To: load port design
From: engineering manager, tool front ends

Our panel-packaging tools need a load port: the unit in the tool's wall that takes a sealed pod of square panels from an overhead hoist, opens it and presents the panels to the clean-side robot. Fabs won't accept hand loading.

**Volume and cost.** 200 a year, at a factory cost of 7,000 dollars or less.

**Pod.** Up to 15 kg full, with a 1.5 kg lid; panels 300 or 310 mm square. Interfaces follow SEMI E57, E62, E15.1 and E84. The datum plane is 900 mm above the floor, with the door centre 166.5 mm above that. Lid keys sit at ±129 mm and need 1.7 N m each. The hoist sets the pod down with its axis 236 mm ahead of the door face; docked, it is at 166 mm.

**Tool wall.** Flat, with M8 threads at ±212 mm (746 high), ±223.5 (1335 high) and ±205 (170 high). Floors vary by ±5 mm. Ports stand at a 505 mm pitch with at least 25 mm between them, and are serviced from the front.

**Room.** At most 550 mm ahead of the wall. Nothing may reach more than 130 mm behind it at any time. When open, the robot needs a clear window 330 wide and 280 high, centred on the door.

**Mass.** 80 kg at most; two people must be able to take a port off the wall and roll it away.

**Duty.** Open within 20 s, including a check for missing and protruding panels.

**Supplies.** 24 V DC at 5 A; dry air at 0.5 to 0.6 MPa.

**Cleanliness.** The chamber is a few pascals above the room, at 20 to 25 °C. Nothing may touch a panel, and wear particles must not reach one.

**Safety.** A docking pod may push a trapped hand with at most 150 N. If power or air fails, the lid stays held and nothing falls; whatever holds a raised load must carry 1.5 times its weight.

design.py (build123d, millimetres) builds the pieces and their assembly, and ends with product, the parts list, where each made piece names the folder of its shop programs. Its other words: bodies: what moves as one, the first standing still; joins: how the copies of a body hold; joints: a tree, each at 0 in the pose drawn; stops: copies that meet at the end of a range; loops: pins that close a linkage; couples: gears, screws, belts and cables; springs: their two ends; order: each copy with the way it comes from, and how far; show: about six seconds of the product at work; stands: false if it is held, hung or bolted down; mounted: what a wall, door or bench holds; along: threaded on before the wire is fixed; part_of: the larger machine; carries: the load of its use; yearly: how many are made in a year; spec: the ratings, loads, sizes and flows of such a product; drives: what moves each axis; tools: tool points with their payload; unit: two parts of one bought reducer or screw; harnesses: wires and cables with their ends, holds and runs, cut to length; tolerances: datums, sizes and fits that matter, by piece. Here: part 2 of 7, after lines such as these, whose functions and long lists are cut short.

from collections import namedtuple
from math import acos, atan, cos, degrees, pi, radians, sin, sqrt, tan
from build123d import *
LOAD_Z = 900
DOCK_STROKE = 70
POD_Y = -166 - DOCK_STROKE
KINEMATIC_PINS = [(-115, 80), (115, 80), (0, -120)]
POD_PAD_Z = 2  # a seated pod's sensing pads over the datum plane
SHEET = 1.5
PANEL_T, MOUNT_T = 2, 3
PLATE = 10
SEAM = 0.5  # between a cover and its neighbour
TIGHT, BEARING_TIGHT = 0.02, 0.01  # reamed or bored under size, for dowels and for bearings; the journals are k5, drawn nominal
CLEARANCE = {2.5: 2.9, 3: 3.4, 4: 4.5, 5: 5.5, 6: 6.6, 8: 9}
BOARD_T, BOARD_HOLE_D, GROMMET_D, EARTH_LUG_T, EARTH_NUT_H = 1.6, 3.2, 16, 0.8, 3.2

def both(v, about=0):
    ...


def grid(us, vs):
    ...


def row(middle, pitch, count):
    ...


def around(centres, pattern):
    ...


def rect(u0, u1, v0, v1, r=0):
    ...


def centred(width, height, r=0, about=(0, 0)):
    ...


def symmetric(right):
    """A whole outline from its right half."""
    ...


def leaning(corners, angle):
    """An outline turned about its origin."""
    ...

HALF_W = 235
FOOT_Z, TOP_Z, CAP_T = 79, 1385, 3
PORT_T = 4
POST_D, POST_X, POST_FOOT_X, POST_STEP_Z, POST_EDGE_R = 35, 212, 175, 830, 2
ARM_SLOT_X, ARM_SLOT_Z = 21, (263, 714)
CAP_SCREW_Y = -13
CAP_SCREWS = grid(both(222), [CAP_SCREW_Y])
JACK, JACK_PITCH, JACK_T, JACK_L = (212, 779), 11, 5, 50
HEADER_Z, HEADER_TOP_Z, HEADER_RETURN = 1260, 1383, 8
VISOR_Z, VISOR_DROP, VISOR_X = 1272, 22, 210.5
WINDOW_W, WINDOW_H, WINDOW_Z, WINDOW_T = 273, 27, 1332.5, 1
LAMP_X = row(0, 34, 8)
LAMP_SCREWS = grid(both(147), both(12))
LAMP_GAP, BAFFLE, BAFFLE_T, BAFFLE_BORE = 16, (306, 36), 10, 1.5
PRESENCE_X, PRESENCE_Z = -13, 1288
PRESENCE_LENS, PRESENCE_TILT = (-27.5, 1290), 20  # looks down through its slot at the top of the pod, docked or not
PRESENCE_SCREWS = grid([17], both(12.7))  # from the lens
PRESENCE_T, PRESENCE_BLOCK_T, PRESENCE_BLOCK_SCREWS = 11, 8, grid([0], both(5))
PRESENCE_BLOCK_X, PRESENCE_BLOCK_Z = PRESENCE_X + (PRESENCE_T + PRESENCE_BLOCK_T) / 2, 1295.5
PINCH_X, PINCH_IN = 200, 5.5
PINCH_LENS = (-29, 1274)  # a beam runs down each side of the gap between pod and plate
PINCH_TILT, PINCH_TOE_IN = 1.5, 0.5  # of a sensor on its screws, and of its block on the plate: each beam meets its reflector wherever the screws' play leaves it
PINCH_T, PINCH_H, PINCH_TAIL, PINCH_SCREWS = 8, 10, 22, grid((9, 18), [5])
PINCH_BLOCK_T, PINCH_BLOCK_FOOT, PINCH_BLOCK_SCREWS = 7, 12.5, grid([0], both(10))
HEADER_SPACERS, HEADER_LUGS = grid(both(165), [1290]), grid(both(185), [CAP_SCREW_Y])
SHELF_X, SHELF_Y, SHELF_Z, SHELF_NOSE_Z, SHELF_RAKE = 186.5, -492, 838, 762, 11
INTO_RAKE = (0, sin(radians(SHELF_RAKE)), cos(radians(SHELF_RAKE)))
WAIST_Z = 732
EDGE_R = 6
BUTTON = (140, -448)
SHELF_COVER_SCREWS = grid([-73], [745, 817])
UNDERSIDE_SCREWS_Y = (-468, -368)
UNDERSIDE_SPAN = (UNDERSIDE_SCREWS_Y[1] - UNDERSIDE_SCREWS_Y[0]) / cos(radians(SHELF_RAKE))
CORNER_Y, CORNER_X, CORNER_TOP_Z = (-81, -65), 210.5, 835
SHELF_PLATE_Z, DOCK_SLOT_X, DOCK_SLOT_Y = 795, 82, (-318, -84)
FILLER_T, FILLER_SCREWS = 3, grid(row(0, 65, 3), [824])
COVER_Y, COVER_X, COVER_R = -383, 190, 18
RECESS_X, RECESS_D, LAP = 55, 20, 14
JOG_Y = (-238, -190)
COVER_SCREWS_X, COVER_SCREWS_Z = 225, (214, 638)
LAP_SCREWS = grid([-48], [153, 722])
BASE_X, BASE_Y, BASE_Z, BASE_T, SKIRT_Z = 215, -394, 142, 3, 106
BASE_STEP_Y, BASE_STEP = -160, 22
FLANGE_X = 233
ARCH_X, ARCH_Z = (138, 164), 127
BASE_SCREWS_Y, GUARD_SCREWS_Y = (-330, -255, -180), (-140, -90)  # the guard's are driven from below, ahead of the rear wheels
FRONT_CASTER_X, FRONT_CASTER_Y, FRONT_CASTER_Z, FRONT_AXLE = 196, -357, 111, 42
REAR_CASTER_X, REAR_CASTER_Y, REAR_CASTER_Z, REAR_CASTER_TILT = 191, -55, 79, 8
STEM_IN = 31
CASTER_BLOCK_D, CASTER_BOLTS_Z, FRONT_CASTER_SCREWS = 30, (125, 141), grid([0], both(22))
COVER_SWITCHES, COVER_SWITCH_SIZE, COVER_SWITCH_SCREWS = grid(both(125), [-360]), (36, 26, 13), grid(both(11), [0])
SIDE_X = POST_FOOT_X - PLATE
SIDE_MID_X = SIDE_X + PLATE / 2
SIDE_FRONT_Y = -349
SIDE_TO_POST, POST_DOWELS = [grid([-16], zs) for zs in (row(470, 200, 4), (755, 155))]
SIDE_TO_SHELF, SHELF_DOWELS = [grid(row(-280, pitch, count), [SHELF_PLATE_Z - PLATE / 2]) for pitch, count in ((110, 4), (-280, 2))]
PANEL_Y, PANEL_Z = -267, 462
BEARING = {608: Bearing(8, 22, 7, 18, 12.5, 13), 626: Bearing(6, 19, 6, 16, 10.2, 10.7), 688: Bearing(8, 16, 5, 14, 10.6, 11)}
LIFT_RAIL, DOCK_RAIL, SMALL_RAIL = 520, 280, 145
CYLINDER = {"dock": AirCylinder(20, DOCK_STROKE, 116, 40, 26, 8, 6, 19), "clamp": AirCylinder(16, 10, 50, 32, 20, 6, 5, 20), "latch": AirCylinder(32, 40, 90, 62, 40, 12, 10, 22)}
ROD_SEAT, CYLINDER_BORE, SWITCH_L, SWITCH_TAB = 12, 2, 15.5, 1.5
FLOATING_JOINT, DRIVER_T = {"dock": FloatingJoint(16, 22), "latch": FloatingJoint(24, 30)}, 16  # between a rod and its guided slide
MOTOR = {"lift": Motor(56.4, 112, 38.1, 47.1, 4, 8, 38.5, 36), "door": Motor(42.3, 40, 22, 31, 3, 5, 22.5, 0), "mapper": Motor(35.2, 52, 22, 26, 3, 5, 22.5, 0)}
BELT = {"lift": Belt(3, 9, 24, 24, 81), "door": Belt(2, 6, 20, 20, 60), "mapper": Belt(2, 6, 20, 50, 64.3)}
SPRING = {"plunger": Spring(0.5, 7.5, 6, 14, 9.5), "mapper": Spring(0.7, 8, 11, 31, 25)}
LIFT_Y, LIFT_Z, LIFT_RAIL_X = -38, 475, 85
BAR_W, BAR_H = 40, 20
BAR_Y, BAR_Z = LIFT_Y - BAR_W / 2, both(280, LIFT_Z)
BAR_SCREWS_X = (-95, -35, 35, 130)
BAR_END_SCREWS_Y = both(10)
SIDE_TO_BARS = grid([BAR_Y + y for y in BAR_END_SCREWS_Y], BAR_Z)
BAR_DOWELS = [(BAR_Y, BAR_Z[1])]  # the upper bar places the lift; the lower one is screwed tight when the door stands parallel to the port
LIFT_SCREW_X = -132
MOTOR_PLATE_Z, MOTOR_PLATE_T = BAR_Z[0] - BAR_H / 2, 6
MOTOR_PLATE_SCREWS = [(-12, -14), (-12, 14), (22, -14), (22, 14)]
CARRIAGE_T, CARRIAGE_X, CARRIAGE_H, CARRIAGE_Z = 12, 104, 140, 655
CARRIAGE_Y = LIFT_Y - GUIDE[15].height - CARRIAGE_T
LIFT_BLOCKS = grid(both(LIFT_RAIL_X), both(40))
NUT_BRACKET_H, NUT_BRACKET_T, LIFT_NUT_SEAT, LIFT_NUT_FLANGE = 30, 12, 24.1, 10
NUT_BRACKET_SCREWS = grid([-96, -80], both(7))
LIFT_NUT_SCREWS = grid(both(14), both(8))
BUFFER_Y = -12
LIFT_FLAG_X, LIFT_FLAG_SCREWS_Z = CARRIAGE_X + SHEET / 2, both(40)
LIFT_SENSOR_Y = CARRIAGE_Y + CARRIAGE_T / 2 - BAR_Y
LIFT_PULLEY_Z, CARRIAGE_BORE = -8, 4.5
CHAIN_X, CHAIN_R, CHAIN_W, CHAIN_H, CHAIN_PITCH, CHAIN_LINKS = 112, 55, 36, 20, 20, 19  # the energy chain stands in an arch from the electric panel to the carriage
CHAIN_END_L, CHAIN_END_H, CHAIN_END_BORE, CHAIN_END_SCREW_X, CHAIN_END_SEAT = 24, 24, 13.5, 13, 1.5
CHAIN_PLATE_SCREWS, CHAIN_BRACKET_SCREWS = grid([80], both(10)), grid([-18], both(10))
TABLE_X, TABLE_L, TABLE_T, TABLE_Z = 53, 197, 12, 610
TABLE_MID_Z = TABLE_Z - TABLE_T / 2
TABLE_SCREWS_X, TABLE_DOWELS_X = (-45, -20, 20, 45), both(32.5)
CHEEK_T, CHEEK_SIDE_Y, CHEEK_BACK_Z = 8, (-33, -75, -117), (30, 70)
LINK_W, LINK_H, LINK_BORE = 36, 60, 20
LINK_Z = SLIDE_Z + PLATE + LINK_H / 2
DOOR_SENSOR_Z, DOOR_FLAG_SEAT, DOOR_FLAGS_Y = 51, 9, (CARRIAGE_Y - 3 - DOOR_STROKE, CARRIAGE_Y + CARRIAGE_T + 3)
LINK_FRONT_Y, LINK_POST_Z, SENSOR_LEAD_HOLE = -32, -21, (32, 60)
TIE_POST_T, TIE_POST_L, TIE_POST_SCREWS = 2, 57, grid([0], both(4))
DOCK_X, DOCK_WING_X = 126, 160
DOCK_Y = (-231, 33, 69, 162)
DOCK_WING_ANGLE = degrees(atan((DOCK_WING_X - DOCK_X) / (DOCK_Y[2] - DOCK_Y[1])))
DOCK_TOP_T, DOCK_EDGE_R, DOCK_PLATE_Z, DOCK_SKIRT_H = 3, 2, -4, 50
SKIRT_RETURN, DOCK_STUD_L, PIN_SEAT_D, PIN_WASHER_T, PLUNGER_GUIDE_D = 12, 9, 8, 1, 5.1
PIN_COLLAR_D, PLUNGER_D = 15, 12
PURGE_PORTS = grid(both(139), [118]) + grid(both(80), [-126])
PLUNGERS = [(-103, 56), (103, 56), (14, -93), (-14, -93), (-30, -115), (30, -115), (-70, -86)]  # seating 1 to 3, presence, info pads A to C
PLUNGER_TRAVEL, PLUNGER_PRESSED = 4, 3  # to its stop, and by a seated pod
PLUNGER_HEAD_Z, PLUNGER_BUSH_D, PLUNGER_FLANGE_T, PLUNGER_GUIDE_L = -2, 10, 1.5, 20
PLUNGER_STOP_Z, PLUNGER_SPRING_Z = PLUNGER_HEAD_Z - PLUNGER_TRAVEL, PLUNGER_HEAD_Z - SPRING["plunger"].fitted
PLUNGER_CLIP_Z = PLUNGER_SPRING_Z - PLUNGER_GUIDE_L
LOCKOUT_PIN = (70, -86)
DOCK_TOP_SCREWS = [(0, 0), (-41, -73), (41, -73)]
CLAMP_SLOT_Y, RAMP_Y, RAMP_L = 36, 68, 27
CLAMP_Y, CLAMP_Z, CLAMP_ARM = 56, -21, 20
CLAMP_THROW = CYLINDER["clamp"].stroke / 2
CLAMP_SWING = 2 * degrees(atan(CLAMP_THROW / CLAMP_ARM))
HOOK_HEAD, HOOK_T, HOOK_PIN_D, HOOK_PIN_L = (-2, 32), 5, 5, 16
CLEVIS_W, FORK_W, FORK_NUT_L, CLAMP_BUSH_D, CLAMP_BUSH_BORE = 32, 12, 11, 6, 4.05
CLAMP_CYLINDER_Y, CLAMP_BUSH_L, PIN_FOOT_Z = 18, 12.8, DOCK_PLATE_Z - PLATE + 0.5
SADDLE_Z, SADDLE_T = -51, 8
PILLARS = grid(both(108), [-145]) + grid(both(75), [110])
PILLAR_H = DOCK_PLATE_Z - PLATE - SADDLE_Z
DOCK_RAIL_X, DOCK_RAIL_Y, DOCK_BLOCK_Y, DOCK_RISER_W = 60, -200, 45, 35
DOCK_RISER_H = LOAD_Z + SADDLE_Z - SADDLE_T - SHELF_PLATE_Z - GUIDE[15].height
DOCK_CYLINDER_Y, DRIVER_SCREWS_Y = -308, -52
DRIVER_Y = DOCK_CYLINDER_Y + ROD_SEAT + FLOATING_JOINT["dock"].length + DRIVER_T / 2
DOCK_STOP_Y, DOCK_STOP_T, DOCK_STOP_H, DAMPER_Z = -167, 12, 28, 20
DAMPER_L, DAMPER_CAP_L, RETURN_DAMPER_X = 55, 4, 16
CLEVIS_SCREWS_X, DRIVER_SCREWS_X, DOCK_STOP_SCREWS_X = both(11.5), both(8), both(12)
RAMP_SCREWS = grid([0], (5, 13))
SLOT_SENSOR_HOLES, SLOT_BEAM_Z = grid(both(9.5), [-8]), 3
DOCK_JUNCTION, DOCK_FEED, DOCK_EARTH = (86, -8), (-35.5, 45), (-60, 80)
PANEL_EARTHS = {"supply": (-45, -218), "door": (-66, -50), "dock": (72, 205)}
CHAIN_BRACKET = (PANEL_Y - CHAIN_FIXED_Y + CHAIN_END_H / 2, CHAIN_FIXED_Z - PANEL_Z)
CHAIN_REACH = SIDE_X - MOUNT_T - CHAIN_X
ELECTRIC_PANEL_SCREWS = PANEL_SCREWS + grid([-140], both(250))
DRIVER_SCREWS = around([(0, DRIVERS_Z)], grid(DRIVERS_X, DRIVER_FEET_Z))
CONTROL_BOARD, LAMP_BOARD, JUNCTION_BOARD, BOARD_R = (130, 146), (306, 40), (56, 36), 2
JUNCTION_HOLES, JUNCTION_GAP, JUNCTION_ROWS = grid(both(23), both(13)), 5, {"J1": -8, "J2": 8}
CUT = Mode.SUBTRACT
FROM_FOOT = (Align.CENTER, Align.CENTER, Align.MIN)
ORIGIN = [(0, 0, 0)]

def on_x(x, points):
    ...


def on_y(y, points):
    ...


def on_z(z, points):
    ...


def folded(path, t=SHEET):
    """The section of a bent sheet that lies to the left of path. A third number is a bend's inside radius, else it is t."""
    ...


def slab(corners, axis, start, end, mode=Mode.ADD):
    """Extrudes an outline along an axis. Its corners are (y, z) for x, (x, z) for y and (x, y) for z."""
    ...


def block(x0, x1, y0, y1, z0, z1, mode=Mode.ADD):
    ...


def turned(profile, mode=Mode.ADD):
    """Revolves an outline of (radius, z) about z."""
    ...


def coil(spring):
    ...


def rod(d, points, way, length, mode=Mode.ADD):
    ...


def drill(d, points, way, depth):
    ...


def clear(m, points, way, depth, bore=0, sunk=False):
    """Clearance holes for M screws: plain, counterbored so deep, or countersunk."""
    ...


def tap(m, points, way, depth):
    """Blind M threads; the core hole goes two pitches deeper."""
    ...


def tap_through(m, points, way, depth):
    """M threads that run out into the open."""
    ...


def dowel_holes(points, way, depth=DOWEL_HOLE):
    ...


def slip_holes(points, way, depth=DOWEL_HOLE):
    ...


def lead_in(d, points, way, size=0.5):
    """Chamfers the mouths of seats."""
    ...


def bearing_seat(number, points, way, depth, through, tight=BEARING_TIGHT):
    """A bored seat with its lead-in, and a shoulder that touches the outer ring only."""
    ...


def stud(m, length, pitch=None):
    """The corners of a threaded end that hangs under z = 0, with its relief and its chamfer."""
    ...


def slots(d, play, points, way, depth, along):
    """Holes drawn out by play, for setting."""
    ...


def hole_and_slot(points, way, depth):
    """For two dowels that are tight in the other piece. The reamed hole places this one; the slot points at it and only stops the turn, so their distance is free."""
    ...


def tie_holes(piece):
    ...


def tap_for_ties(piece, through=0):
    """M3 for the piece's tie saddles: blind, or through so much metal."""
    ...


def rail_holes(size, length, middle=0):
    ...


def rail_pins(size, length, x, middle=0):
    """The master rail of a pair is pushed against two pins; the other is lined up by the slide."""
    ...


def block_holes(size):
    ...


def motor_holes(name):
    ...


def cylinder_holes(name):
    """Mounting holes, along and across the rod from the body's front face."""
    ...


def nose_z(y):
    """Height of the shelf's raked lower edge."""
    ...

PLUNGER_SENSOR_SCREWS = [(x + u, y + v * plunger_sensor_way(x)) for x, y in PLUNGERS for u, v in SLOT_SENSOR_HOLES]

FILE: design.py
def make_top_cap():
    overlap, corner_r = 2, 2
    with BuildPart() as p:
        slab(rect(*both(HALF_W), HEADER_RETURN - POST_D - overlap, PORT_T, corner_r), "z", 0, CAP_T)
        clear(3, on_z(CAP_T, CAP_SCREWS + HEADER_LUGS), "-z", CAP_T, sunk=True)
    return p.part


def make_jack_plate():
    """Carries the middle jack screw, which is run up to the tool's wall once the upper and lower ones have set the port upright."""
    width = 11
    with BuildPart() as p:
        slab(centred(width, 2 * JACK_PITCH + width, width / 2), "z", 0, JACK_T)
        tap_through(5, ORIGIN, "+z", JACK_T)
        clear(4, on_z(0, grid([0], both(JACK_PITCH))), "+z", JACK_T)
    return p.part


def make_side_plate():
    nose, lip, top, faces = SHELF_Y + 8, SHELF_Y + 38, SHELF_PLATE_Z + 7, both(PLATE / 2)
    ear_y, ear_z, horn_l, run_out, r = (-58, -88), 826, 25, 8, 6  # the shelf cover is screwed to the ear and lies on the horn
    window_y, windows_z, window_r = (-320, -105), [both(110, z) for z in both(125, PANEL_Z)], 20
    over_lip, relief_d = SHEET / cos(radians(SHELF_RAKE)), 5.5
    electric = [*tie_holes("Electric panel"), *DRIVER_SCREWS, *PANEL_EARTHS.values(), *around([CHAIN_BRACKET], CHAIN_BRACKET_SCREWS)]
    tips = [(PANEL_Y - u, PANEL_Z + v) for u, v, *_ in electric] + [(PANEL_Y + u, PANEL_Z + v) for u, v, _ in tie_holes("Air panel")]
    with BuildPart() as p:
        slab([(0, BASE_Z), (0, top), (ear_y[0], top, r), (ear_y[0], ear_z, r), (ear_y[1], ear_z, r), (ear_y[1], top, r),
              (nose + horn_l, top, r), (nose + horn_l, SHELF_Z - SHEET, r / 2), (nose, SHELF_Z - SHEET, r / 2),
              (nose, nose_z(nose) + over_lip), (lip, nose_z(lip) + over_lip), (lip + run_out, nose_z(lip + run_out)),
              (SIDE_FRONT_Y, nose_z(SIDE_FRONT_Y), r), (SIDE_FRONT_Y, BASE_Z)], "x", *faces)
        for z in windows_z:
            slab(rect(*window_y, *z, window_r), "x", *faces, CUT)
        # Post, shelf plate and cross bars
        clear(6, on_x(faces[0], SIDE_TO_POST), "+x", PLATE)
        clear(5, on_x(faces[0], SIDE_TO_SHELF + SIDE_TO_BARS), "+x", PLATE)
        hole_and_slot(on_x(faces[0], POST_DOWELS), "+x", PLATE)
        hole_and_slot(on_x(faces[0], SHELF_DOWELS), "+x", PLATE)
        dowel_holes(on_x(faces[0], BAR_DOWELS), "+x", PLATE)
        # Covers, panels and base; the tips of the panels' screws have room behind the sheet
        tap_through(4, on_x(faces[0], SHELF_COVER_SCREWS + [(PANEL_Y - u, PANEL_Z + v) for u, v in ELECTRIC_PANEL_SCREWS]), "+x", PLATE)
        drill(relief_d, on_x(faces[0], [(y, z) for y, z in tips if y < window_y[0] or not any(low < z < high for low, high in windows_z)]), "+x", PLATE)
        tap(5, on_z(BASE_Z, grid([0], BASE_SCREWS_Y + GUARD_SCREWS_Y)), "+z", depth=11)
        tap(4, [(0, y, nose_z(y)) for y in UNDERSIDE_SCREWS_Y], INTO_RAKE, depth=12)
        tap_for_ties("Side plate")
    return p.part


def make_shelf_plate():
    front, back = -470, -45
    window_x, window_w, window_y, window_r = 115, 56, (-420, -100), 15
    feed_slot, feed_r = (22, DOCK_STROKE + 28), 6
    with BuildPart() as p:
        block(*both(SIDE_X), front, back, -PLATE, 0)
        for x in both(window_x):
            slab(rect(*both(window_w / 2, x), *window_y, window_r), "z", -PLATE, 0, CUT)
        slab(centred(*feed_slot, feed_r, (DOCK_FEED[0], POD_Y + DOCK_FEED[1] + DOCK_STROKE / 2)), "z", -PLATE, 0, CUT)
        tap_through(4, on_z(0, grid(both(DOCK_RAIL_X), rail_holes(15, DOCK_RAIL, DOCK_RAIL_Y))), "-z", PLATE)
        dowel_holes(on_z(0, rail_pins(15, DOCK_RAIL, DOCK_RAIL_X, DOCK_RAIL_Y)), "-z", PLATE)
        tap_through(4, [(-v, DOCK_CYLINDER_Y + u, 0) for u, v in cylinder_holes("dock")] + on_z(0, grid(DOCK_STOP_SCREWS_X, [DOCK_STOP_Y])), "-z", PLATE)
        for x, way in zip(both(SIDE_X), ("+x", "-x")):
            tap(5, [(x, y, -PLATE / 2) for y, _ in SIDE_TO_SHELF], way, depth=12)
            dowel_holes([(x, y, -PLATE / 2) for y, _ in SHELF_DOWELS], way)
        tap_for_ties("Shelf plate")
    return p.part


# ================================================================ Base
def make_base():
    inner_r, low, arch_r = EDGE_R - BASE_T, BASE_Z - BASE_STEP, 12
    vent_w, vent_l, vents = 8, 110, grid(row(0, 30, 9), [-255])
    with BuildPart() as p:
        # The right half: deck and side, the tail to the post, the front
        slab(folded([(BASE_X, FOOT_Z), (BASE_X, BASE_Z, inner_r), (0, BASE_Z)], BASE_T), "y", BASE_Y + EDGE_R, BASE_STEP_Y)
        slab(folded([(BASE_X, BASE_STEP_Y), (BASE_X, -POST_D - BASE_T), (FLANGE_X, -POST_D - BASE_T)], BASE_T), "z", FOOT_Z, BASE_Z - EDGE_R)
        slab([(BASE_STEP_Y, BASE_Z), (BASE_STEP_Y + BASE_STEP, low), (0, low), (0, BASE_Z)], "x", BASE_X - EDGE_R, HALF_W, CUT)
        slab([(BASE_Y, SKIRT_Z), (BASE_STEP_Y, SKIRT_Z), (-POST_D - EDGE_R, FOOT_Z), (BASE_Y, FOOT_Z)], "x", BASE_X - EDGE_R, HALF_W, CUT)
        slab(folded([(BASE_STEP_Y, BASE_Z), (BASE_Y, BASE_Z, inner_r), (BASE_Y, SKIRT_Z)], BASE_T), "x", 0, BASE_X - EDGE_R)
        mirror(about=Plane.YZ)
        slab(symmetric([(ARCH_X[1], SKIRT_Z), (ARCH_X[0], ARCH_Z, arch_r)]), "y", BASE_Y, BASE_Y + BASE_T, CUT)
        clear(5, on_z(BASE_Z, grid(both(SIDE_MID_X), BASE_SCREWS_Y)), "-z", BASE_T)
        slots(vent_w, vent_l, on_z(BASE_Z, vents), "-z", BASE_T, "+y")
        tap_through(3, on_z(BASE_Z, around(COVER_SWITCHES, COVER_SWITCH_SCREWS)), "-z", BASE_T)
        tap_for_ties("Base", BASE_T)
    return p.part


def make_belt_guard():
    """Closes the cabinet under the lift's belt, and lets the air out."""
    front, back, lip, gap = BASE_STEP_Y + 2, -PANEL_T - 1, 14, 2
    wing_x, wing_y, wing_r = POST_FOOT_X + 5, -POST_D - 10, 3
    vent_w, vent_l, vents = 6, 70, grid(row(0, 20, 11), [-100])
    with BuildPart() as p:
        slab(folded([(back, -lip), (back, 0), (front, 0)]), "x", *both(SIDE_X - gap))
        slab(rect(*both(wing_x), front, wing_y, wing_r), "z", -SHEET, 0)
        slots(vent_w, vent_l, on_z(0, vents), "-z", SHEET, "+y")
        clear(5, on_z(0, grid(both(SIDE_MID_X), GUARD_SCREWS_Y)), "-z", SHEET)
    return p.part


def ball_corner(height):
    """Closes the corner of a folded tray; welded in and dressed flush."""
    with BuildPart() as p:
        turned([(0, -height), (EDGE_R, -height), (EDGE_R, 0, EDGE_R), (0, 0)])
        block(0, EDGE_R, -EDGE_R, 0, -height, 0, Mode.INTERSECT)
    return p.part


def make_base_corner():
    return ball_corner(BASE_Z - SKIRT_Z)


def make_caster_pad():
    width, length, height = 25, 56, BASE_Z - BASE_T - FRONT_CASTER_Z
    with BuildPart() as p:
        Box(width, length, height, align=FROM_FOOT)
        tap(5, on_z(0, FRONT_CASTER_SCREWS), "+z", depth=10)
    return p.part


def make_caster_block():
    """z is the stem's axis. The stem leans, so that it stands upright when the port is tipped onto its front wheels to be rolled."""
    width, under, top, boss_d, boss_h = 20, 10, 70, 17, 15
    back = -POST_D - REAR_CASTER_Y
    front = back - CASTER_BLOCK_D
    side = [(y, under - y * tan(radians(REAR_CASTER_TILT))) for y in (front, back)] + [(back, top), (front, top)]
    with BuildPart() as p:
        slab(leaning(side, REAR_CASTER_TILT), "x", *both(width / 2))
        rod(boss_d, ORIGIN, "+z", boss_h)
        tap(10, ORIGIN, "+z", depth=STEM_IN + 2)
        clear(6, on_x(0, leaning([(back, z - REAR_CASTER_Z) for z in CASTER_BOLTS_Z], REAR_CASTER_TILT)), *on_x(0, leaning([(-1, 0)], REAR_CASTER_TILT)), CASTER_BLOCK_D)
    return p.part


# ================================================================ Covers
def make_header_cover():
    back, relief_w, relief_h, window_r = HEADER_RETURN - POST_D - SEAM, 2, 2 * SHEET, 1
    presence_slot, pinch_hole_d = (7, 9), 8
    with BuildPart() as p:
        slab(folded([(-HALF_W, back), (-HALF_W, -POST_D), (HALF_W, -POST_D), (HALF_W, back)]), "z", HEADER_Z, HEADER_TOP_Z)
        # The sloping strip between the posts
        block(*both(VISOR_X + relief_w), -POST_D, 0, HEADER_Z, VISOR_Z + relief_h, CUT)
        slab(folded([(-POST_D, VISOR_Z + 2 * relief_h), (-POST_D, VISOR_Z), (VISOR_DROP - POST_D, VISOR_Z - VISOR_DROP)]), "x", *both(VISOR_X))
        slab(centred(WINDOW_W, WINDOW_H, window_r, (0, WINDOW_Z)), "y", -POST_D, back, CUT)
        slots(*presence_slot, [(PRESENCE_X, -POST_D, PRESENCE_Z)], "+y", SHEET, "+z")
        drill(pinch_hole_d, [(x, PINCH_IN - POST_D - 1, VISOR_Z - PINCH_IN - 1) for x in both(PINCH_X)], (0, 1, 1), depth=4)
    return p.part


def make_header_spacer():
    diameter = 10
    with BuildPart() as p:
        rod(diameter, ORIGIN, "+z", POST_D - SHEET)
    return p.part


def make_header_lug():
    """Hangs the header cover under the top cap, so that it comes off with the port on the wall and lets a key at the upper wall bolts."""
    width, height, step_y, step_h, front = 40, 14, HEADER_RETURN - POST_D, 4, SHEET - POST_D
    with BuildPart() as p:
        block(*both(width / 2), front, -SEAM, -height, 0)
        block(*both(width / 2), front, step_y, -step_h, 0, CUT)
        tap(3, [(0, CAP_SCREW_Y, 0)], "-z", depth=8)
    return p.part


def make_lamp_board():
    with BuildPart() as p:
        slab(centred(*LAMP_BOARD, BOARD_R), "z", 0, BOARD_T)
        drill(BOARD_HOLE_D, on_z(0, LAMP_SCREWS), "+z", BOARD_T)
    return p.part


def make_lamp_baffle():
    """Gives each lamp a cell of its own behind the window."""
    cell, cell_r = (31, 26), 3.5
    with BuildPart() as p:
        Box(*BAFFLE, BAFFLE_T, align=FROM_FOOT)
        for x in LAMP_X:
            slab(centred(*cell, cell_r, (x, 0)), "z", 0, BAFFLE_T, CUT)
        clear(3, on_z(BAFFLE_T, LAMP_SCREWS), "-z", BAFFLE_T, bore=BAFFLE_BORE)
    return p.part


def make_status_window():
    """Opal sheet, so that each cell glows as one field."""
    overlap, corner_r = 5, 1
    with BuildPart() as p:
        slab(centred(WINDOW_W + 2 * overlap, BAFFLE[1], corner_r), "z", 0, WINDOW_T)
    return p.part


def make_presence_block():
    reach, height, lens = 21, 32, (PRESENCE_LENS[0], PRESENCE_LENS[1] - PRESENCE_BLOCK_Z)
    with BuildPart() as p:
        block(*both(PRESENCE_BLOCK_T / 2), -reach, 0, *both(height / 2))
        tap_through(3, on_x(-PRESENCE_BLOCK_T / 2, around([lens], leaning(PRESENCE_SCREWS, PRESENCE_TILT))), "+x", PRESENCE_BLOCK_T)
        tap(3, on_y(0, PRESENCE_BLOCK_SCREWS), "-y", depth=8)
    return p.part


def make_pinch_block():
    """Its sensor looks down through the header's sloping strip, past pod and dock, at a reflector on the post's step.
    With the header off, the beam is aimed in place: sideways on the block's screws, from the front, and fore and aft on the sensor's, from the middle."""
    reach, half_h, tongue, root_r = 24, 14, 4.5, 2.5
    upper = [(0, half_h), (-PINCH_BLOCK_FOOT, half_h), (-PINCH_BLOCK_FOOT, tongue, root_r), (-reach, tongue)]
    with BuildPart() as p:
        slab([*upper, *[(y, -z, *r) for y, z, *r in reversed(upper)]], "x", *both(PINCH_BLOCK_T / 2))
        tap_through(3, on_x(-PINCH_BLOCK_T / 2, around([(PINCH_LENS[0], -PINCH_H / 2)], leaning(PINCH_SCREWS, PINCH_TILT))), "+x", PINCH_BLOCK_T)
        clear(3, on_y(0, PINCH_BLOCK_SCREWS), "-y", PINCH_BLOCK_FOOT)
    return p.part


def make_shelf_cover():
    """The dock's slot is open at the back, so the cover draws off forward with the dock left in line."""
    inner_r, lip, back, button_d = EDGE_R - SHEET, SHELF_Y + 36, -POST_D - 1, 22.3
    knee = SHELF_Y + (SHELF_NOSE_Z - WAIST_Z) / tan(radians(SHELF_RAKE))
    dock_window = rect(*both(DOCK_SLOT_X), DOCK_SLOT_Y[0], POST_D, 5)
    with BuildPart() as p:
        # Top and sides, cut to the rake; then the front with its lip
        slab(folded([(SHELF_X, WAIST_Z), (SHELF_X, SHELF_Z, inner_r), (-SHELF_X, SHELF_Z, inner_r), (-SHELF_X, WAIST_Z)]), "y", SHELF_Y + EDGE_R, back)
        slab([(SHELF_Y, SHELF_NOSE_Z), (knee, WAIST_Z), (SHELF_Y, WAIST_Z)], "x", *both(SHELF_X), CUT)
        slab(folded([(back + POST_D, SHELF_Z), (SHELF_Y, SHELF_Z, inner_r), (SHELF_Y, SHELF_NOSE_Z), (lip, nose_z(lip))]), "x", *both(SHELF_X - EDGE_R))
        slab(dock_window, "z", SHELF_Z - SHEET, SHELF_Z, CUT)
        drill(button_d, on_z(SHELF_Z, [BUTTON]), "-z", SHEET)
        clear(4, on_x(-SHELF_X, SHELF_COVER_SCREWS), "+x", 2 * SHELF_X)
        clear(4, [(x, UNDERSIDE_SCREWS_Y[0], nose_z(UNDERSIDE_SCREWS_Y[0])) for x in both(SIDE_MID_X)], INTO_RAKE, 2 * SHEET)
    return p.part


def make_shelf_filler():
    """Closes the back of the dock's slot."""
    flange_h = 30
    with BuildPart() as p:
        slab(folded([(0, SHELF_Z - flange_h), (0, SHELF_Z), (DOCK_SLOT_Y[1], SHELF_Z)], FILLER_T), "x", *both(DOCK_SLOT_X - 2 * SEAM))
        clear(3, on_y(0, FILLER_SCREWS), "-y", FILLER_T)
    return p.part


def make_shelf_corner():
    return ball_corner(SHELF_Z - SHELF_NOSE_Z)


def make_shelf_underside():
    front, back, corner_r = -18, UNDERSIDE_SPAN + 10, 3
    with BuildPart() as p:
        slab(rect(*both(SHELF_X - 2 * SHEET), front, back, corner_r), "z", -SHEET, 0)
        clear(4, on_z(0, grid(both(SIDE_MID_X), (0, UNDERSIDE_SPAN))), "-z", SHEET)
    return p.part


def make_corner_cover_right():
    face, back, bend_z = SHELF_X + SHEET, -POST_D - SEAM, CORNER_TOP_Z - 2 * SHEET
    notch_y, notch_z, notch_r = -56, 804, 20  # lets a spanner at the jack screw and the wall bolt
    with BuildPart() as p:
        slab(folded([(face, CORNER_Y[0]), (face, CORNER_Y[1]), (CORNER_X, CORNER_Y[1]), (CORNER_X, back)]), "z", WAIST_Z + SEAM, CORNER_TOP_Z - SHEET)
        block(CORNER_X - 2 * SHEET, CORNER_X, CORNER_Y[1], back, bend_z, CORNER_TOP_Z, CUT)
        slab(folded([(CORNER_X, notch_z), (CORNER_X, CORNER_TOP_Z), (SHELF_X, CORNER_TOP_Z)]), "y", CORNER_Y[1] + 2 * SHEET, back)
        slab([(notch_y, WAIST_Z), (back, WAIST_Z), (back, notch_z), (notch_y, notch_z, notch_r)], "x", CORNER_X - SHEET, CORNER_X, CUT)
        clear(4, on_x(SHELF_X, SHELF_COVER_SCREWS), "+x", SHEET)
    return p.part


def make_corner_cover_left():
    right = make_corner_cover_right()
    with BuildPart() as p:
        mirror(right, Plane.YZ)
    return p.part


def lower_cover_half(start_x, floor_y):
    """From the floor of the front recess round the right side to the post."""
    flange_y, hem, recess_r, relief = -POST_D - SHEET, BASE_Z + 1, 3, 4
    ledge_y, ledge_x = (JOG_Y[1] + 2 * SHEET, flange_y - relief), (SHELF_X + SEAM, BASE_X - relief)
    with BuildPart() as p:
        slab(folded([(start_x, floor_y), (RECESS_X, floor_y), (RECESS_X, COVER_Y, recess_r), (COVER_X, COVER_Y, COVER_R - SHEET), (COVER_X, JOG_Y[0]), (BASE_X, JOG_Y[1]),
                     (BASE_X, flange_y), (FLANGE_X, flange_y)]), "z", hem - BASE_STEP, WAIST_Z)
        slab([(BASE_Y, hem), (BASE_STEP_Y, hem), (BASE_STEP_Y + BASE_STEP, hem - BASE_STEP), (BASE_Y, hem - BASE_STEP)], "x", *both(HALF_W), CUT)
        # A ledge closes the top beside the shelf
        block(BASE_X - SHEET, BASE_X, ledge_y[0] - SHEET, ledge_y[1] + SHEET, WAIST_Z - relief, WAIST_Z, CUT)
        slab(folded([(BASE_X, WAIST_Z - 2 * relief), (BASE_X, WAIST_Z), (ledge_x[0], WAIST_Z)]), "y", *ledge_y)
        slab([(ledge_x[0], ledge_y[0]), (ledge_x[0], JOG_Y[0]), (ledge_x[1], JOG_Y[1]), (ledge_x[1], ledge_y[0])], "z", WAIST_Z - SHEET, WAIST_Z)
        clear(4, on_y(flange_y, grid([COVER_SCREWS_X], COVER_SCREWS_Z)), "+y", SHEET)
    return p.part


def make_lower_cover_right():
    tuck, clinch_hole_d = 2, 5.4
    half = lower_cover_half(-RECESS_X - tuck, COVER_Y + RECESS_D)
    with BuildPart() as p:
        add(half)
        drill(clinch_hole_d, on_y(COVER_Y + RECESS_D, LAP_SCREWS), "+y", SHEET)
    return p.part


def make_lower_cover_left():
    half = lower_cover_half(RECESS_X - LAP, COVER_Y + RECESS_D - SHEET)
    with BuildPart() as p:
        mirror(half, Plane.YZ)
        clear(4, on_y(COVER_Y + RECESS_D, LAP_SCREWS), "-y", SHEET)
    return p.part


# ================================================================ Dock
def dock_outline(inset, front, r):
    lean = inset * tan(radians(DOCK_WING_ANGLE / 2))
    return symmetric([(DOCK_X - inset, front, r), (DOCK_X - inset, DOCK_Y[1] + lean, r), (DOCK_WING_X - inset, DOCK_Y[2] + lean, r), (DOCK_WING_X - inset, DOCK_Y[3] - inset, r)])


def make_dock_top():
    play, clamp_slot_w, clamp_slot_r, purge_hole_d = 1, 22, 2, 21
    with BuildPart() as p:
        slab(dock_outline(0, DOCK_Y[0], 2 * SHEET), "z", 0, DOCK_TOP_T)
        fillet(p.edges().group_by(Axis.Z)[-1], DOCK_EDGE_R)
        slab(rect(*both(clamp_slot_w / 2), CLAMP_SLOT_Y, RAMP_Y + RAMP_L + play, clamp_slot_r), "z", 0, DOCK_TOP_T, CUT)
        drill(purge_hole_d, on_z(0, PURGE_PORTS), "+z", DOCK_TOP_T)
        drill(PIN_COLLAR_D + play, on_z(0, KINEMATIC_PINS), "+z", DOCK_TOP_T)
        drill(PLUNGER_D + play, on_z(0, PLUNGERS + [LOCKOUT_PIN]), "+z", DOCK_TOP_T)
        clear(3, on_z(DOCK_TOP_T, DOCK_TOP_SCREWS), "-z", DOCK_TOP_T, sunk=True)
    return p.part


def make_dock_skirt_right():
    with BuildPart() as p:
        slab(folded([(-DOCK_X, DOCK_Y[0] + SKIRT_RETURN), (-DOCK_X, DOCK_Y[0]), (DOCK_X, DOCK_Y[0]), (DOCK_X, DOCK_Y[1]), (DOCK_WING_X, DOCK_Y[2]), (DOCK_WING_X, DOCK_Y[3]),
                     (DOCK_WING_X - SKIRT_RETURN, DOCK_Y[3])]), "z", -DOCK_SKIRT_H, 0)
    return p.part

def make_dock_skirt_left():
    with BuildPart() as p:
        slab(folded([(DOCK_WING_X - SKIRT_RETURN, DOCK_Y[3]), (-DOCK_WING_X, DOCK_Y[3]), (-DOCK_WING_X, DOCK_Y[2]), (-DOCK_X, DOCK_Y[1]),
                     (-DOCK_X, DOCK_Y[0] + SKIRT_RETURN)]), "z", -DOCK_SKIRT_H, 0)
    return p.part


def make_dock_plate():
    inset, front, corner_r = 6, -160, 6
    hook_slot = rect(-10, 10, CLAMP_SLOT_Y, RAMP_Y - 2, 3.5)
    window_x, window_w, window_y, window_r = 58, 76, (-58, 36), 12
    play, neck_room = 0.5, 0.8
    with BuildPart() as p:
        slab(dock_outline(inset, front, corner_r), "z", -PLATE, 0)
        slab(hook_slot, "z", -PLATE, 0, CUT)
        for x in both(window_x):
            slab(rect(*both(window_w / 2, x), *window_y, window_r), "z", -PLATE, 0, CUT)
        drill(PIN_SEAT_D, on_z(0, KINEMATIC_PINS), "-z", PLATE)
        lead_in(PIN_SEAT_D, on_z(0, KINEMATIC_PINS), "-z", neck_room)
        # A reamed seat for each plunger's bush, and a counterbore for its flange
        drill(PLUNGER_BUSH_D, on_z(0, PLUNGERS), "-z", PLATE)
        drill(PLUNGER_D + play, on_z(0, PLUNGERS), "-z", DOCK_PLATE_Z - PLUNGER_STOP_Z + PLUNGER_FLANGE_T)
        tap_through(6, on_z(0, PURGE_PORTS), "-z", PLATE)
        tap_through(4, on_z(0, [LOCKOUT_PIN, DOCK_EARTH]), "-z", PLATE)
        tap_through(3, on_z(0, DOCK_TOP_SCREWS), "-z", PLATE)
        clear(3, on_z(0, around([(0, RAMP_Y)], RAMP_SCREWS)), "-z", PLATE)
        clear(5, on_z(0, PILLARS), "-z", PLATE, sunk=True)
    return p.part


def make_dock_saddle():
    front, back, corner_r = -164, 125, 5
    feed_window = rect(DOCK_FEED[0] - 6, DOCK_FEED[0] + 14, *both(12, DOCK_FEED[1]), 6)  # for cables and hoses
    with BuildPart() as p:
        slab(rect(*both(DOCK_X - 2 * SHEET), front, back, corner_r), "z", -SADDLE_T, 0)
        slab(feed_window, "z", -SADDLE_T, 0, CUT)
        clear(4, on_z(0, around(grid(both(DOCK_RAIL_X), both(DOCK_BLOCK_Y)), block_holes(15))), "-z", SADDLE_T)
        clear(5, on_z(0, grid(DRIVER_SCREWS_X, [DRIVER_SCREWS_Y])), "-z", SADDLE_T)
        clear(5, on_z(-SADDLE_T, PILLARS), "+z", SADDLE_T, sunk=True)
        clear(4, on_z(-SADDLE_T, grid(CLEVIS_SCREWS_X, [CLAMP_Y])), "+z", SADDLE_T, sunk=True)
        tap_through(4, [(-v, CLAMP_CYLINDER_Y + u, 0) for u, v in cylinder_holes("clamp")], "-z", SADDLE_T)
        tap_through(3, on_z(0, PLUNGER_SENSOR_SCREWS + around([DOCK_JUNCTION], JUNCTION_HOLES)), "-z", SADDLE_T)
        tap_for_ties("Dock saddle", SADDLE_T)
    return p.part


def make_dock_riser():
    length = 140
    with BuildPart() as p:
        Box(DOCK_RISER_W, length, DOCK_RISER_H, align=FROM_FOOT)
        clear(4, on_z(0, around(grid([0], both(DOCK_BLOCK_Y)), block_holes(15))), "+z", DOCK_RISER_H)
        tap(3, on_x(DOCK_RISER_W / 2, around([(DOCK_FEED[1], DOCK_RISER_H / 2)], TIE_POST_SCREWS)), "-x", depth=7)
    return p.part


def make_dock_pillar():
    diameter = 16
    with BuildPart() as p:
        rod(diameter, ORIGIN, "+z", PILLAR_H)
        for z, way in ((0, "+z"), (PILLAR_H, "-z")):
            tap(5, [(0, 0, z)], way, depth=13)
    return p.part


def make_dock_driver():
    """Joins the cylinder's floating joint to the saddle. Docked, it meets the fixed damper; undocked, its own damper meets the cylinder's face."""
    sides, under, top = (-15, RETURN_DAMPER_X + 9), -10, LOAD_Z + SADDLE_Z - SADDLE_T - SHELF_PLATE_Z - CYLINDER["dock"].height / 2
    half, screws_y, over_joint, root_r = DRIVER_T / 2, POD_Y + DRIVER_SCREWS_Y - DRIVER_Y, 17, 6
    with BuildPart() as p:
        slab([(-half, under), (half, under), (half, top), (screws_y - half, top), (screws_y - half, over_joint), (-half, over_joint, root_r)], "x", *sides)
        tap_through(8, [(RETURN_DAMPER_X, -half, 0)], "+y", DRIVER_T)
        tap_through(CYLINDER["dock"].thread, [(0, -half, 0)], "+y", DRIVER_T)
        tap(5, on_z(top, grid(DRIVER_SCREWS_X, [screws_y])), "-z", depth=10)
    return p.part


def make_dock_stop():
    width = 36
    with BuildPart() as p:
        Box(width, DOCK_STOP_T, DOCK_STOP_H, align=FROM_FOOT)
        tap_through(8, [(0, -DOCK_STOP_T / 2, DAMPER_Z)], "+y", DOCK_STOP_T)
        clear(4, on_z(0, grid(DOCK_STOP_SCREWS_X, [0])), "+z", DOCK_STOP_H)
    return p.part


def kinematic_section(over=0):
    """SEMI E57: 12 across, 13 above the datum plane, bearing at 45 degrees. over: what is left on for grinding."""
    body, shoulder, flank_r, flank_angle, tip_r, root_r, edge = 6, 4.8, 9, 60, 3, 0.6, 0.5
    shank, collar, under = (PIN_SEAT_D - TIGHT) / 2 + over, PIN_COLLAR_D / 2 + over, DOCK_PLATE_Z - over
    with BuildSketch() as section:
        with BuildLine():
            root = CenterArc((body + root_r, root_r), root_r - over, 180, 90)
            flank = CenterArc((body - flank_r, shoulder), flank_r + over, 0, flank_angle)
            tip = CenterArc((0, shoulder + (flank_r - tip_r) * sin(radians(flank_angle))), tip_r + over, flank_angle, 90 - flank_angle)
            neck = CenterArc((shank - over + root_r, DOCK_PLATE_Z - root_r), root_r - over, 180, -90)
            Polyline(tip @ 1, (0, PIN_FOOT_Z), (shank - edge, PIN_FOOT_Z), (shank, PIN_FOOT_Z + edge), neck @ 0)
            Polyline(neck @ 1, (collar, under), (collar, over), root @ 1)
            Line(root @ 0, flank @ 0)
        make_face()
    return section.face()


def make_kinematic_pin():
    section = kinematic_section()
    with BuildPart() as p:
        revolve(Plane.XZ * section, Axis.Z)
        tap(4, [(0, 0, PIN_FOOT_Z)], "+z", depth=8)
    return p.part


def make_plunger_bush():
    """Pressed into the dock plate. It guides the stem over four diameters, seats the spring, and stops the head on its flange."""
    flange, seat_r, neck, lead = PLUNGER_D / 2, (PLUNGER_BUSH_D + 0.03) / 2, PLUNGER_BUSH_D / 2 - 0.5, 2
    under_flange, under_plate, spring_room = PLUNGER_STOP_Z - PLUNGER_FLANGE_T, DOCK_PLATE_Z - PLATE, SPRING["plunger"].outside + 0.5
    with BuildPart() as p:
        turned([(0, PLUNGER_STOP_Z), (flange, PLUNGER_STOP_Z), (flange, under_flange), (seat_r, under_flange), (seat_r, under_plate),
                (neck, under_plate - lead), (neck, PLUNGER_CLIP_Z), (0, PLUNGER_CLIP_Z)])
        drill(PLUNGER_GUIDE_D, [(0, 0, PLUNGER_SPRING_Z)], "-z", PLUNGER_GUIDE_L)
        drill(spring_room, [(0, 0, PLUNGER_SPRING_Z)], "+z", PLUNGER_STOP_Z - PLUNGER_SPRING_Z)
    return p.part


def make_plunger():
    """Its stem breaks a slot sensor's beam half way down; a clip under its bush holds it against its spring, which gives 1.2 N at rest and 2 N under a pod."""
    head, stem, crown_r, under = PLUNGER_D / 2, 2.5, 4, PLUNGER_HEAD_Z
    top, tip = POD_PAD_Z + PLUNGER_PRESSED, SADDLE_Z + SLOT_BEAM_Z + PLUNGER_PRESSED / 2
    groove, groove_z = 2, [PLUNGER_CLIP_Z + z for z in (0.05, -0.7)]  # DIN 6799, size 4
    with BuildPart() as p:
        turned([(0, top), (head, top, crown_r), (head, under), (stem, under),
                (stem, groove_z[0]), (groove, groove_z[0]), (groove, groove_z[1]), (stem, groove_z[1]), (stem, tip), (0, tip)])
    return p.part


def make_plunger_spring():
    with BuildPart() as p:
        coil(SPRING["plunger"])
    return p.part


def make_lockout_pin():
    """Keeps pods of another process from seating."""
    pin, height, collar, collar_h, flats = 2.5, 13, 5, 2.5, 8
    with BuildPart() as p:
        turned([(0, height), (pin, height, pin), (pin, collar_h), (collar, collar_h), (collar, 0), *stud(4, DOCK_STUD_L)])
        for x in (-flats, flats / 2):
            block(x, x + flats / 2, *both(collar), 0, collar_h, CUT)
    return p.part


def make_purge_blank():
    head, height, edge, spanner_holes, spanner_d = 9.5, 3.4, 0.5, grid(both(6), [0]), 2.5
    with BuildPart() as p:
        turned([(0, height), (head - edge, height), (head, height - edge), (head, 0), *stud(6, DOCK_STUD_L)])
        drill(spanner_d, on_z(height, spanner_holes), "-z", depth=2)
    return p.part


def make_clamp_ramp():
    """Leads the pod's retaining pocket over the hook."""
    width, height, toe, crest_y, crest_r, edge_r = 18, 13, 4, 14, 10, 2
    with BuildPart() as p:
        slab([(0, 0), (RAMP_L, 0), (RAMP_L, toe), (crest_y, height, crest_r), (0, height, edge_r)], "x", *both(width / 2))
        tap(3, on_z(0, RAMP_SCREWS), "+z", depth=7)
    return p.part


def make_clamp_hook():
    """A cross pin makes its T head, which swings 15 over the pod's lip and comes down from 8.5 to 3.8 over the datum plane. The cylinder's pin works in the slot of its leg."""
    hub, head, head_r, (y, z) = 5.5, 4, 3, HOOK_HEAD
    leg, leg_z, slot, slot_z, slot_r = 4.5, -CLAMP_ARM - 4.5, 2.05, 3 - CLAMP_ARM, 1.9
    fork = leaning(symmetric([(-leg, leg_z), (-slot, leg_z), (-slot, slot_z, slot_r)]), -CLAMP_SWING / 2)
    with BuildPart() as p:
        slab([*fork, (hub, 0), (y + head, z + head, head_r), (y - head, z + head, head_r), (-hub, 0)], "x", *both(HOOK_T / 2))
        drill(CLAMP_BUSH_D - TIGHT, [(-HOOK_T / 2, 0, 0)], "+x", HOOK_T)
        drill(HOOK_PIN_D - TIGHT, [(-HOOK_T / 2, y, z)], "+x", HOOK_T)
    return p.part


def make_clamp_bush():
    with BuildPart() as p:
        turned(rect(CLAMP_BUSH_BORE / 2, CLAMP_BUSH_D / 2, *both(CLAMP_BUSH_L / 2)))
    return p.part


def make_clamp_clevis():
    length, floor, gap, pivot = 16, 3, CLAMP_BUSH_L + 0.2, CLAMP_Z - SADDLE_Z
    height = pivot + 6
    with BuildPart() as p:
        Box(CLEVIS_W, length, height, align=FROM_FOOT)
        block(*both(gap / 2), *both(length / 2), floor, height, CUT)
        dowel_holes([(-CLEVIS_W / 2, 0, pivot)], "+x", CLEVIS_W)
        tap(4, on_z(0, grid(CLEVIS_SCREWS_X, [0])), "+z", depth=10)
    return p.part


def make_clamp_fork():
    half_h, gap, gap_r, pin = 5, HOOK_T + 0.4, 2.4, CLAMP_Y - CLAMP_THROW - CLAMP_CYLINDER_Y - ROD_SEAT
    with BuildPart() as p:
        block(*both(FORK_W / 2), 0, pin + half_h, *both(half_h))
        slab(rect(*both(gap / 2), FORK_NUT_L, pin + 2 * half_h, gap_r), "z", *both(half_h), CUT)
        tap_through(CYLINDER["clamp"].thread, ORIGIN, "+y", depth=14)
        dowel_holes([(-FORK_W / 2, pin, 0)], "+x", FORK_W)
    return p.part


# ================================================================ Lift
def make_lift_plate():
    width, height = 290, BAR_Z[1] - BAR_Z[0] + BAR_H
    window, window_r, windows = (34, 144), 12, grid(both(50), row(0, 170, 3))
    with BuildPart() as p:
        block(*both(width / 2), 0, PLATE, *both(height / 2))
        slab(rect(*both(ARM_SLOT_X), *[z - LIFT_Z for z in ARM_SLOT_Z], 6), "y", 0, PLATE, CUT)
        for middle in windows:
            slab(centred(*window, window_r, middle), "y", 0, PLATE, CUT)
        tap_through(4, on_y(0, grid(both(LIFT_RAIL_X), rail_holes(15, LIFT_RAIL))), "+y", PLATE)
        dowel_holes(on_y(0, rail_pins(15, LIFT_RAIL, LIFT_RAIL_X)), "+y", PLATE)
        clear(6, on_y(0, grid(BAR_SCREWS_X, [z - LIFT_Z for z in BAR_Z])), "+y", PLATE)
    return p.part


def make_cross_bar():
    """Ties the side plates, and carries the lift screw's bearings, a buffer and an end sensor. The flag runs on into a hole when the buffer gives."""
    under, flag_room_d = -BAR_H / 2, 8
    with BuildPart() as p:
        Box(2 * SIDE_X, BAR_W, BAR_H)
        bearing_seat(608, [(LIFT_SCREW_X, 0, under)], "+z", 2 * BEARING[608].width, BAR_H)
        tap(4, on_z(under, around([(LIFT_SCREW_X, 0)], MOTOR_PLATE_SCREWS)), "+z", depth=12)
        tap_through(4, [(0, BUFFER_Y, under)], "+z", BAR_H)
        drill(flag_room_d, [(LIFT_FLAG_X, LIFT_SENSOR_Y, under)], "+z", BAR_H)
        for z, way in ((under, "+z"), (-under, "-z")):
            tap(3, [(LIFT_FLAG_X + u, LIFT_SENSOR_Y - v, z) for u, v in SLOT_SENSOR_HOLES], way, depth=6)
        tap(6, on_y(BAR_W / 2, grid(BAR_SCREWS_X, [0])), "-y", depth=12)
        for x, way in zip(both(SIDE_X), ("+x", "-x")):
            tap(5, on_x(x, grid(BAR_END_SCREWS_Y, [0])), way, depth=12)
            slip_holes([(x, 0, 0)], way)
    return p.part


def make_lift_motor_plate():
    """Also holds the outer rings of the screw's fixed bearings. The slots tension the belt."""
    width, overhang, corner_r, play, motor = 62, 32, 4, 4, (0, -BELT["lift"].centres)
    with BuildPart() as p:
        slab(rect(*both(width / 2), motor[1] - overhang, BAR_W / 2, corner_r), "z", -MOTOR_PLATE_T, 0)
        drill(BEARING[608].shoulder, ORIGIN, "-z", MOTOR_PLATE_T)
        clear(4, on_z(0, MOTOR_PLATE_SCREWS), "-z", MOTOR_PLATE_T)
        slots(MOTOR["lift"].pilot_slot, play, on_z(0, [motor]), "-z", MOTOR_PLATE_T, "+y")
        slots(CLEARANCE[4], play, on_z(0, around([motor], motor_holes("lift"))), "-z", MOTOR_PLATE_T, "+y")
    return p.part


def make_carriage():
    table, link_room, lead_hole_d = TABLE_MID_Z - CARRIAGE_Z, 5, 10
    with BuildPart() as p:
        block(*both(CARRIAGE_X), 0, CARRIAGE_T, *both(CARRIAGE_H / 2))
        slab(rect(*both(ARM_SLOT_X), *both(LINK_H / 2 + link_room, LINK_Z - CARRIAGE_Z), link_room), "y", 0, CARRIAGE_T, CUT)
        clear(4, on_y(0, around(LIFT_BLOCKS, block_holes(15))), "+y", CARRIAGE_T, bore=CARRIAGE_BORE)
        # Table, cheeks and nut bracket
        clear(5, on_y(0, grid(TABLE_SCREWS_X, [table])), "+y", CARRIAGE_T)
        hole_and_slot(on_y(0, grid(TABLE_DOWELS_X, [table])), "+y", CARRIAGE_T)
        clear(4, on_y(0, grid(both(TABLE_X + CHEEK_T / 2), [table + z for z in CHEEK_BACK_Z])), "+y", CARRIAGE_T)
        tap_through(5, on_y(0, NUT_BRACKET_SCREWS), "+y", CARRIAGE_T)
        # The energy chain, the door slide's sensors and the lift's flag
        tap(4, on_y(0, CHAIN_PLATE_SCREWS), "+y", depth=8)
        tap_through(3, on_y(0, [(u, DOOR_SENSOR_Z - v) for u, v in SLOT_SENSOR_HOLES]), "+y", CARRIAGE_T)
        drill(lead_hole_d, on_y(0, [SENSOR_LEAD_HOLE]), "+y", CARRIAGE_T)
        tap(3, on_x(CARRIAGE_X, grid([CARRIAGE_T / 2], LIFT_FLAG_SCREWS_Z)), "-x", depth=7)
        tap_for_ties("Carriage")
    return p.part


def make_nut_bracket():
    face, edge, under = CARRIAGE_Y - BAR_Y, -CARRIAGE_X - LIFT_SCREW_X - 7, -NUT_BRACKET_H / 2
    outer, inner, back, corner_r = -21, 60, 16, 6.5
    with BuildPart() as p:
        slab([(outer, face - NUT_BRACKET_T), (inner, face - NUT_BRACKET_T), (inner, face), (edge, face, corner_r), (edge, back), (outer, back)], "z", under, -under)
        drill(LIFT_NUT_SEAT, [(0, 0, under)], "+z", NUT_BRACKET_H)
        lead_in(LIFT_NUT_SEAT, [(0, 0, under)], "+z")
        tap(4, on_z(under, LIFT_NUT_SCREWS), "+z", depth=12)
        clear(5, on_y(face, around([(-LIFT_SCREW_X, 0)], NUT_BRACKET_SCREWS)), "-y", NUT_BRACKET_T)
    return p.part


def make_lift_flag():
    half_w, shoulder, tip_half_w, neck, tip = 5, 72, 3, 76, 91
    with BuildPart() as p:
        slab(symmetric([(tip_half_w, -tip), (tip_half_w, -neck), (half_w, -shoulder), (half_w, shoulder), (tip_half_w, neck), (tip_half_w, tip)]), "z", 0, SHEET)
        clear(3, on_z(0, grid([0], LIFT_FLAG_SCREWS_Z)), "+z", SHEET)
    return p.part


def make_chain_plate():
    """Carries the moving end of the energy chain beside the carriage."""
    inner, height, corner_r = 72, 36, 3
    with BuildPart() as p:
        slab(rect(inner, CHAIN_X + CHAIN_W / 2 + corner_r, *both(height / 2), corner_r), "y", -MOUNT_T, 0)
        clear(4, on_y(0, CHAIN_PLATE_SCREWS), "-y", MOUNT_T)
        tap_through(4, on_y(0, grid(both(CHAIN_END_SCREW_X, CHAIN_X), [0])), "-y", MOUNT_T)
    return p.part


CHAIN_BRACKET_TAPS = on_x(0, grid([0], both(CHAIN_END_SCREW_X, CHAIN_REACH)))


def make_chain_bracket():
    """Holds the fixed end of the energy chain off the electric panel, earths its screen clamp, and backs its standing leg."""
    foot, width, back_h, corner_r = 26, 36, 210, 4
    near, far = both(CHAIN_W / 2 + MOUNT_T, CHAIN_REACH)
    with BuildPart() as p:
        slab(folded([(-foot, 0), (MOUNT_T, 0), (MOUNT_T, far)], MOUNT_T), "y", *both(width / 2))
        slab([(0, near), (back_h, near, corner_r), (back_h, far, corner_r), (0, far)], "x", 0, MOUNT_T)
        tap_for_ties("Chain bracket", MOUNT_T)
        clear(4, on_z(0, CHAIN_BRACKET_SCREWS), "+z", MOUNT_T)
        tap_through(4, CHAIN_BRACKET_TAPS, "+x", MOUNT_T)
    return p.part
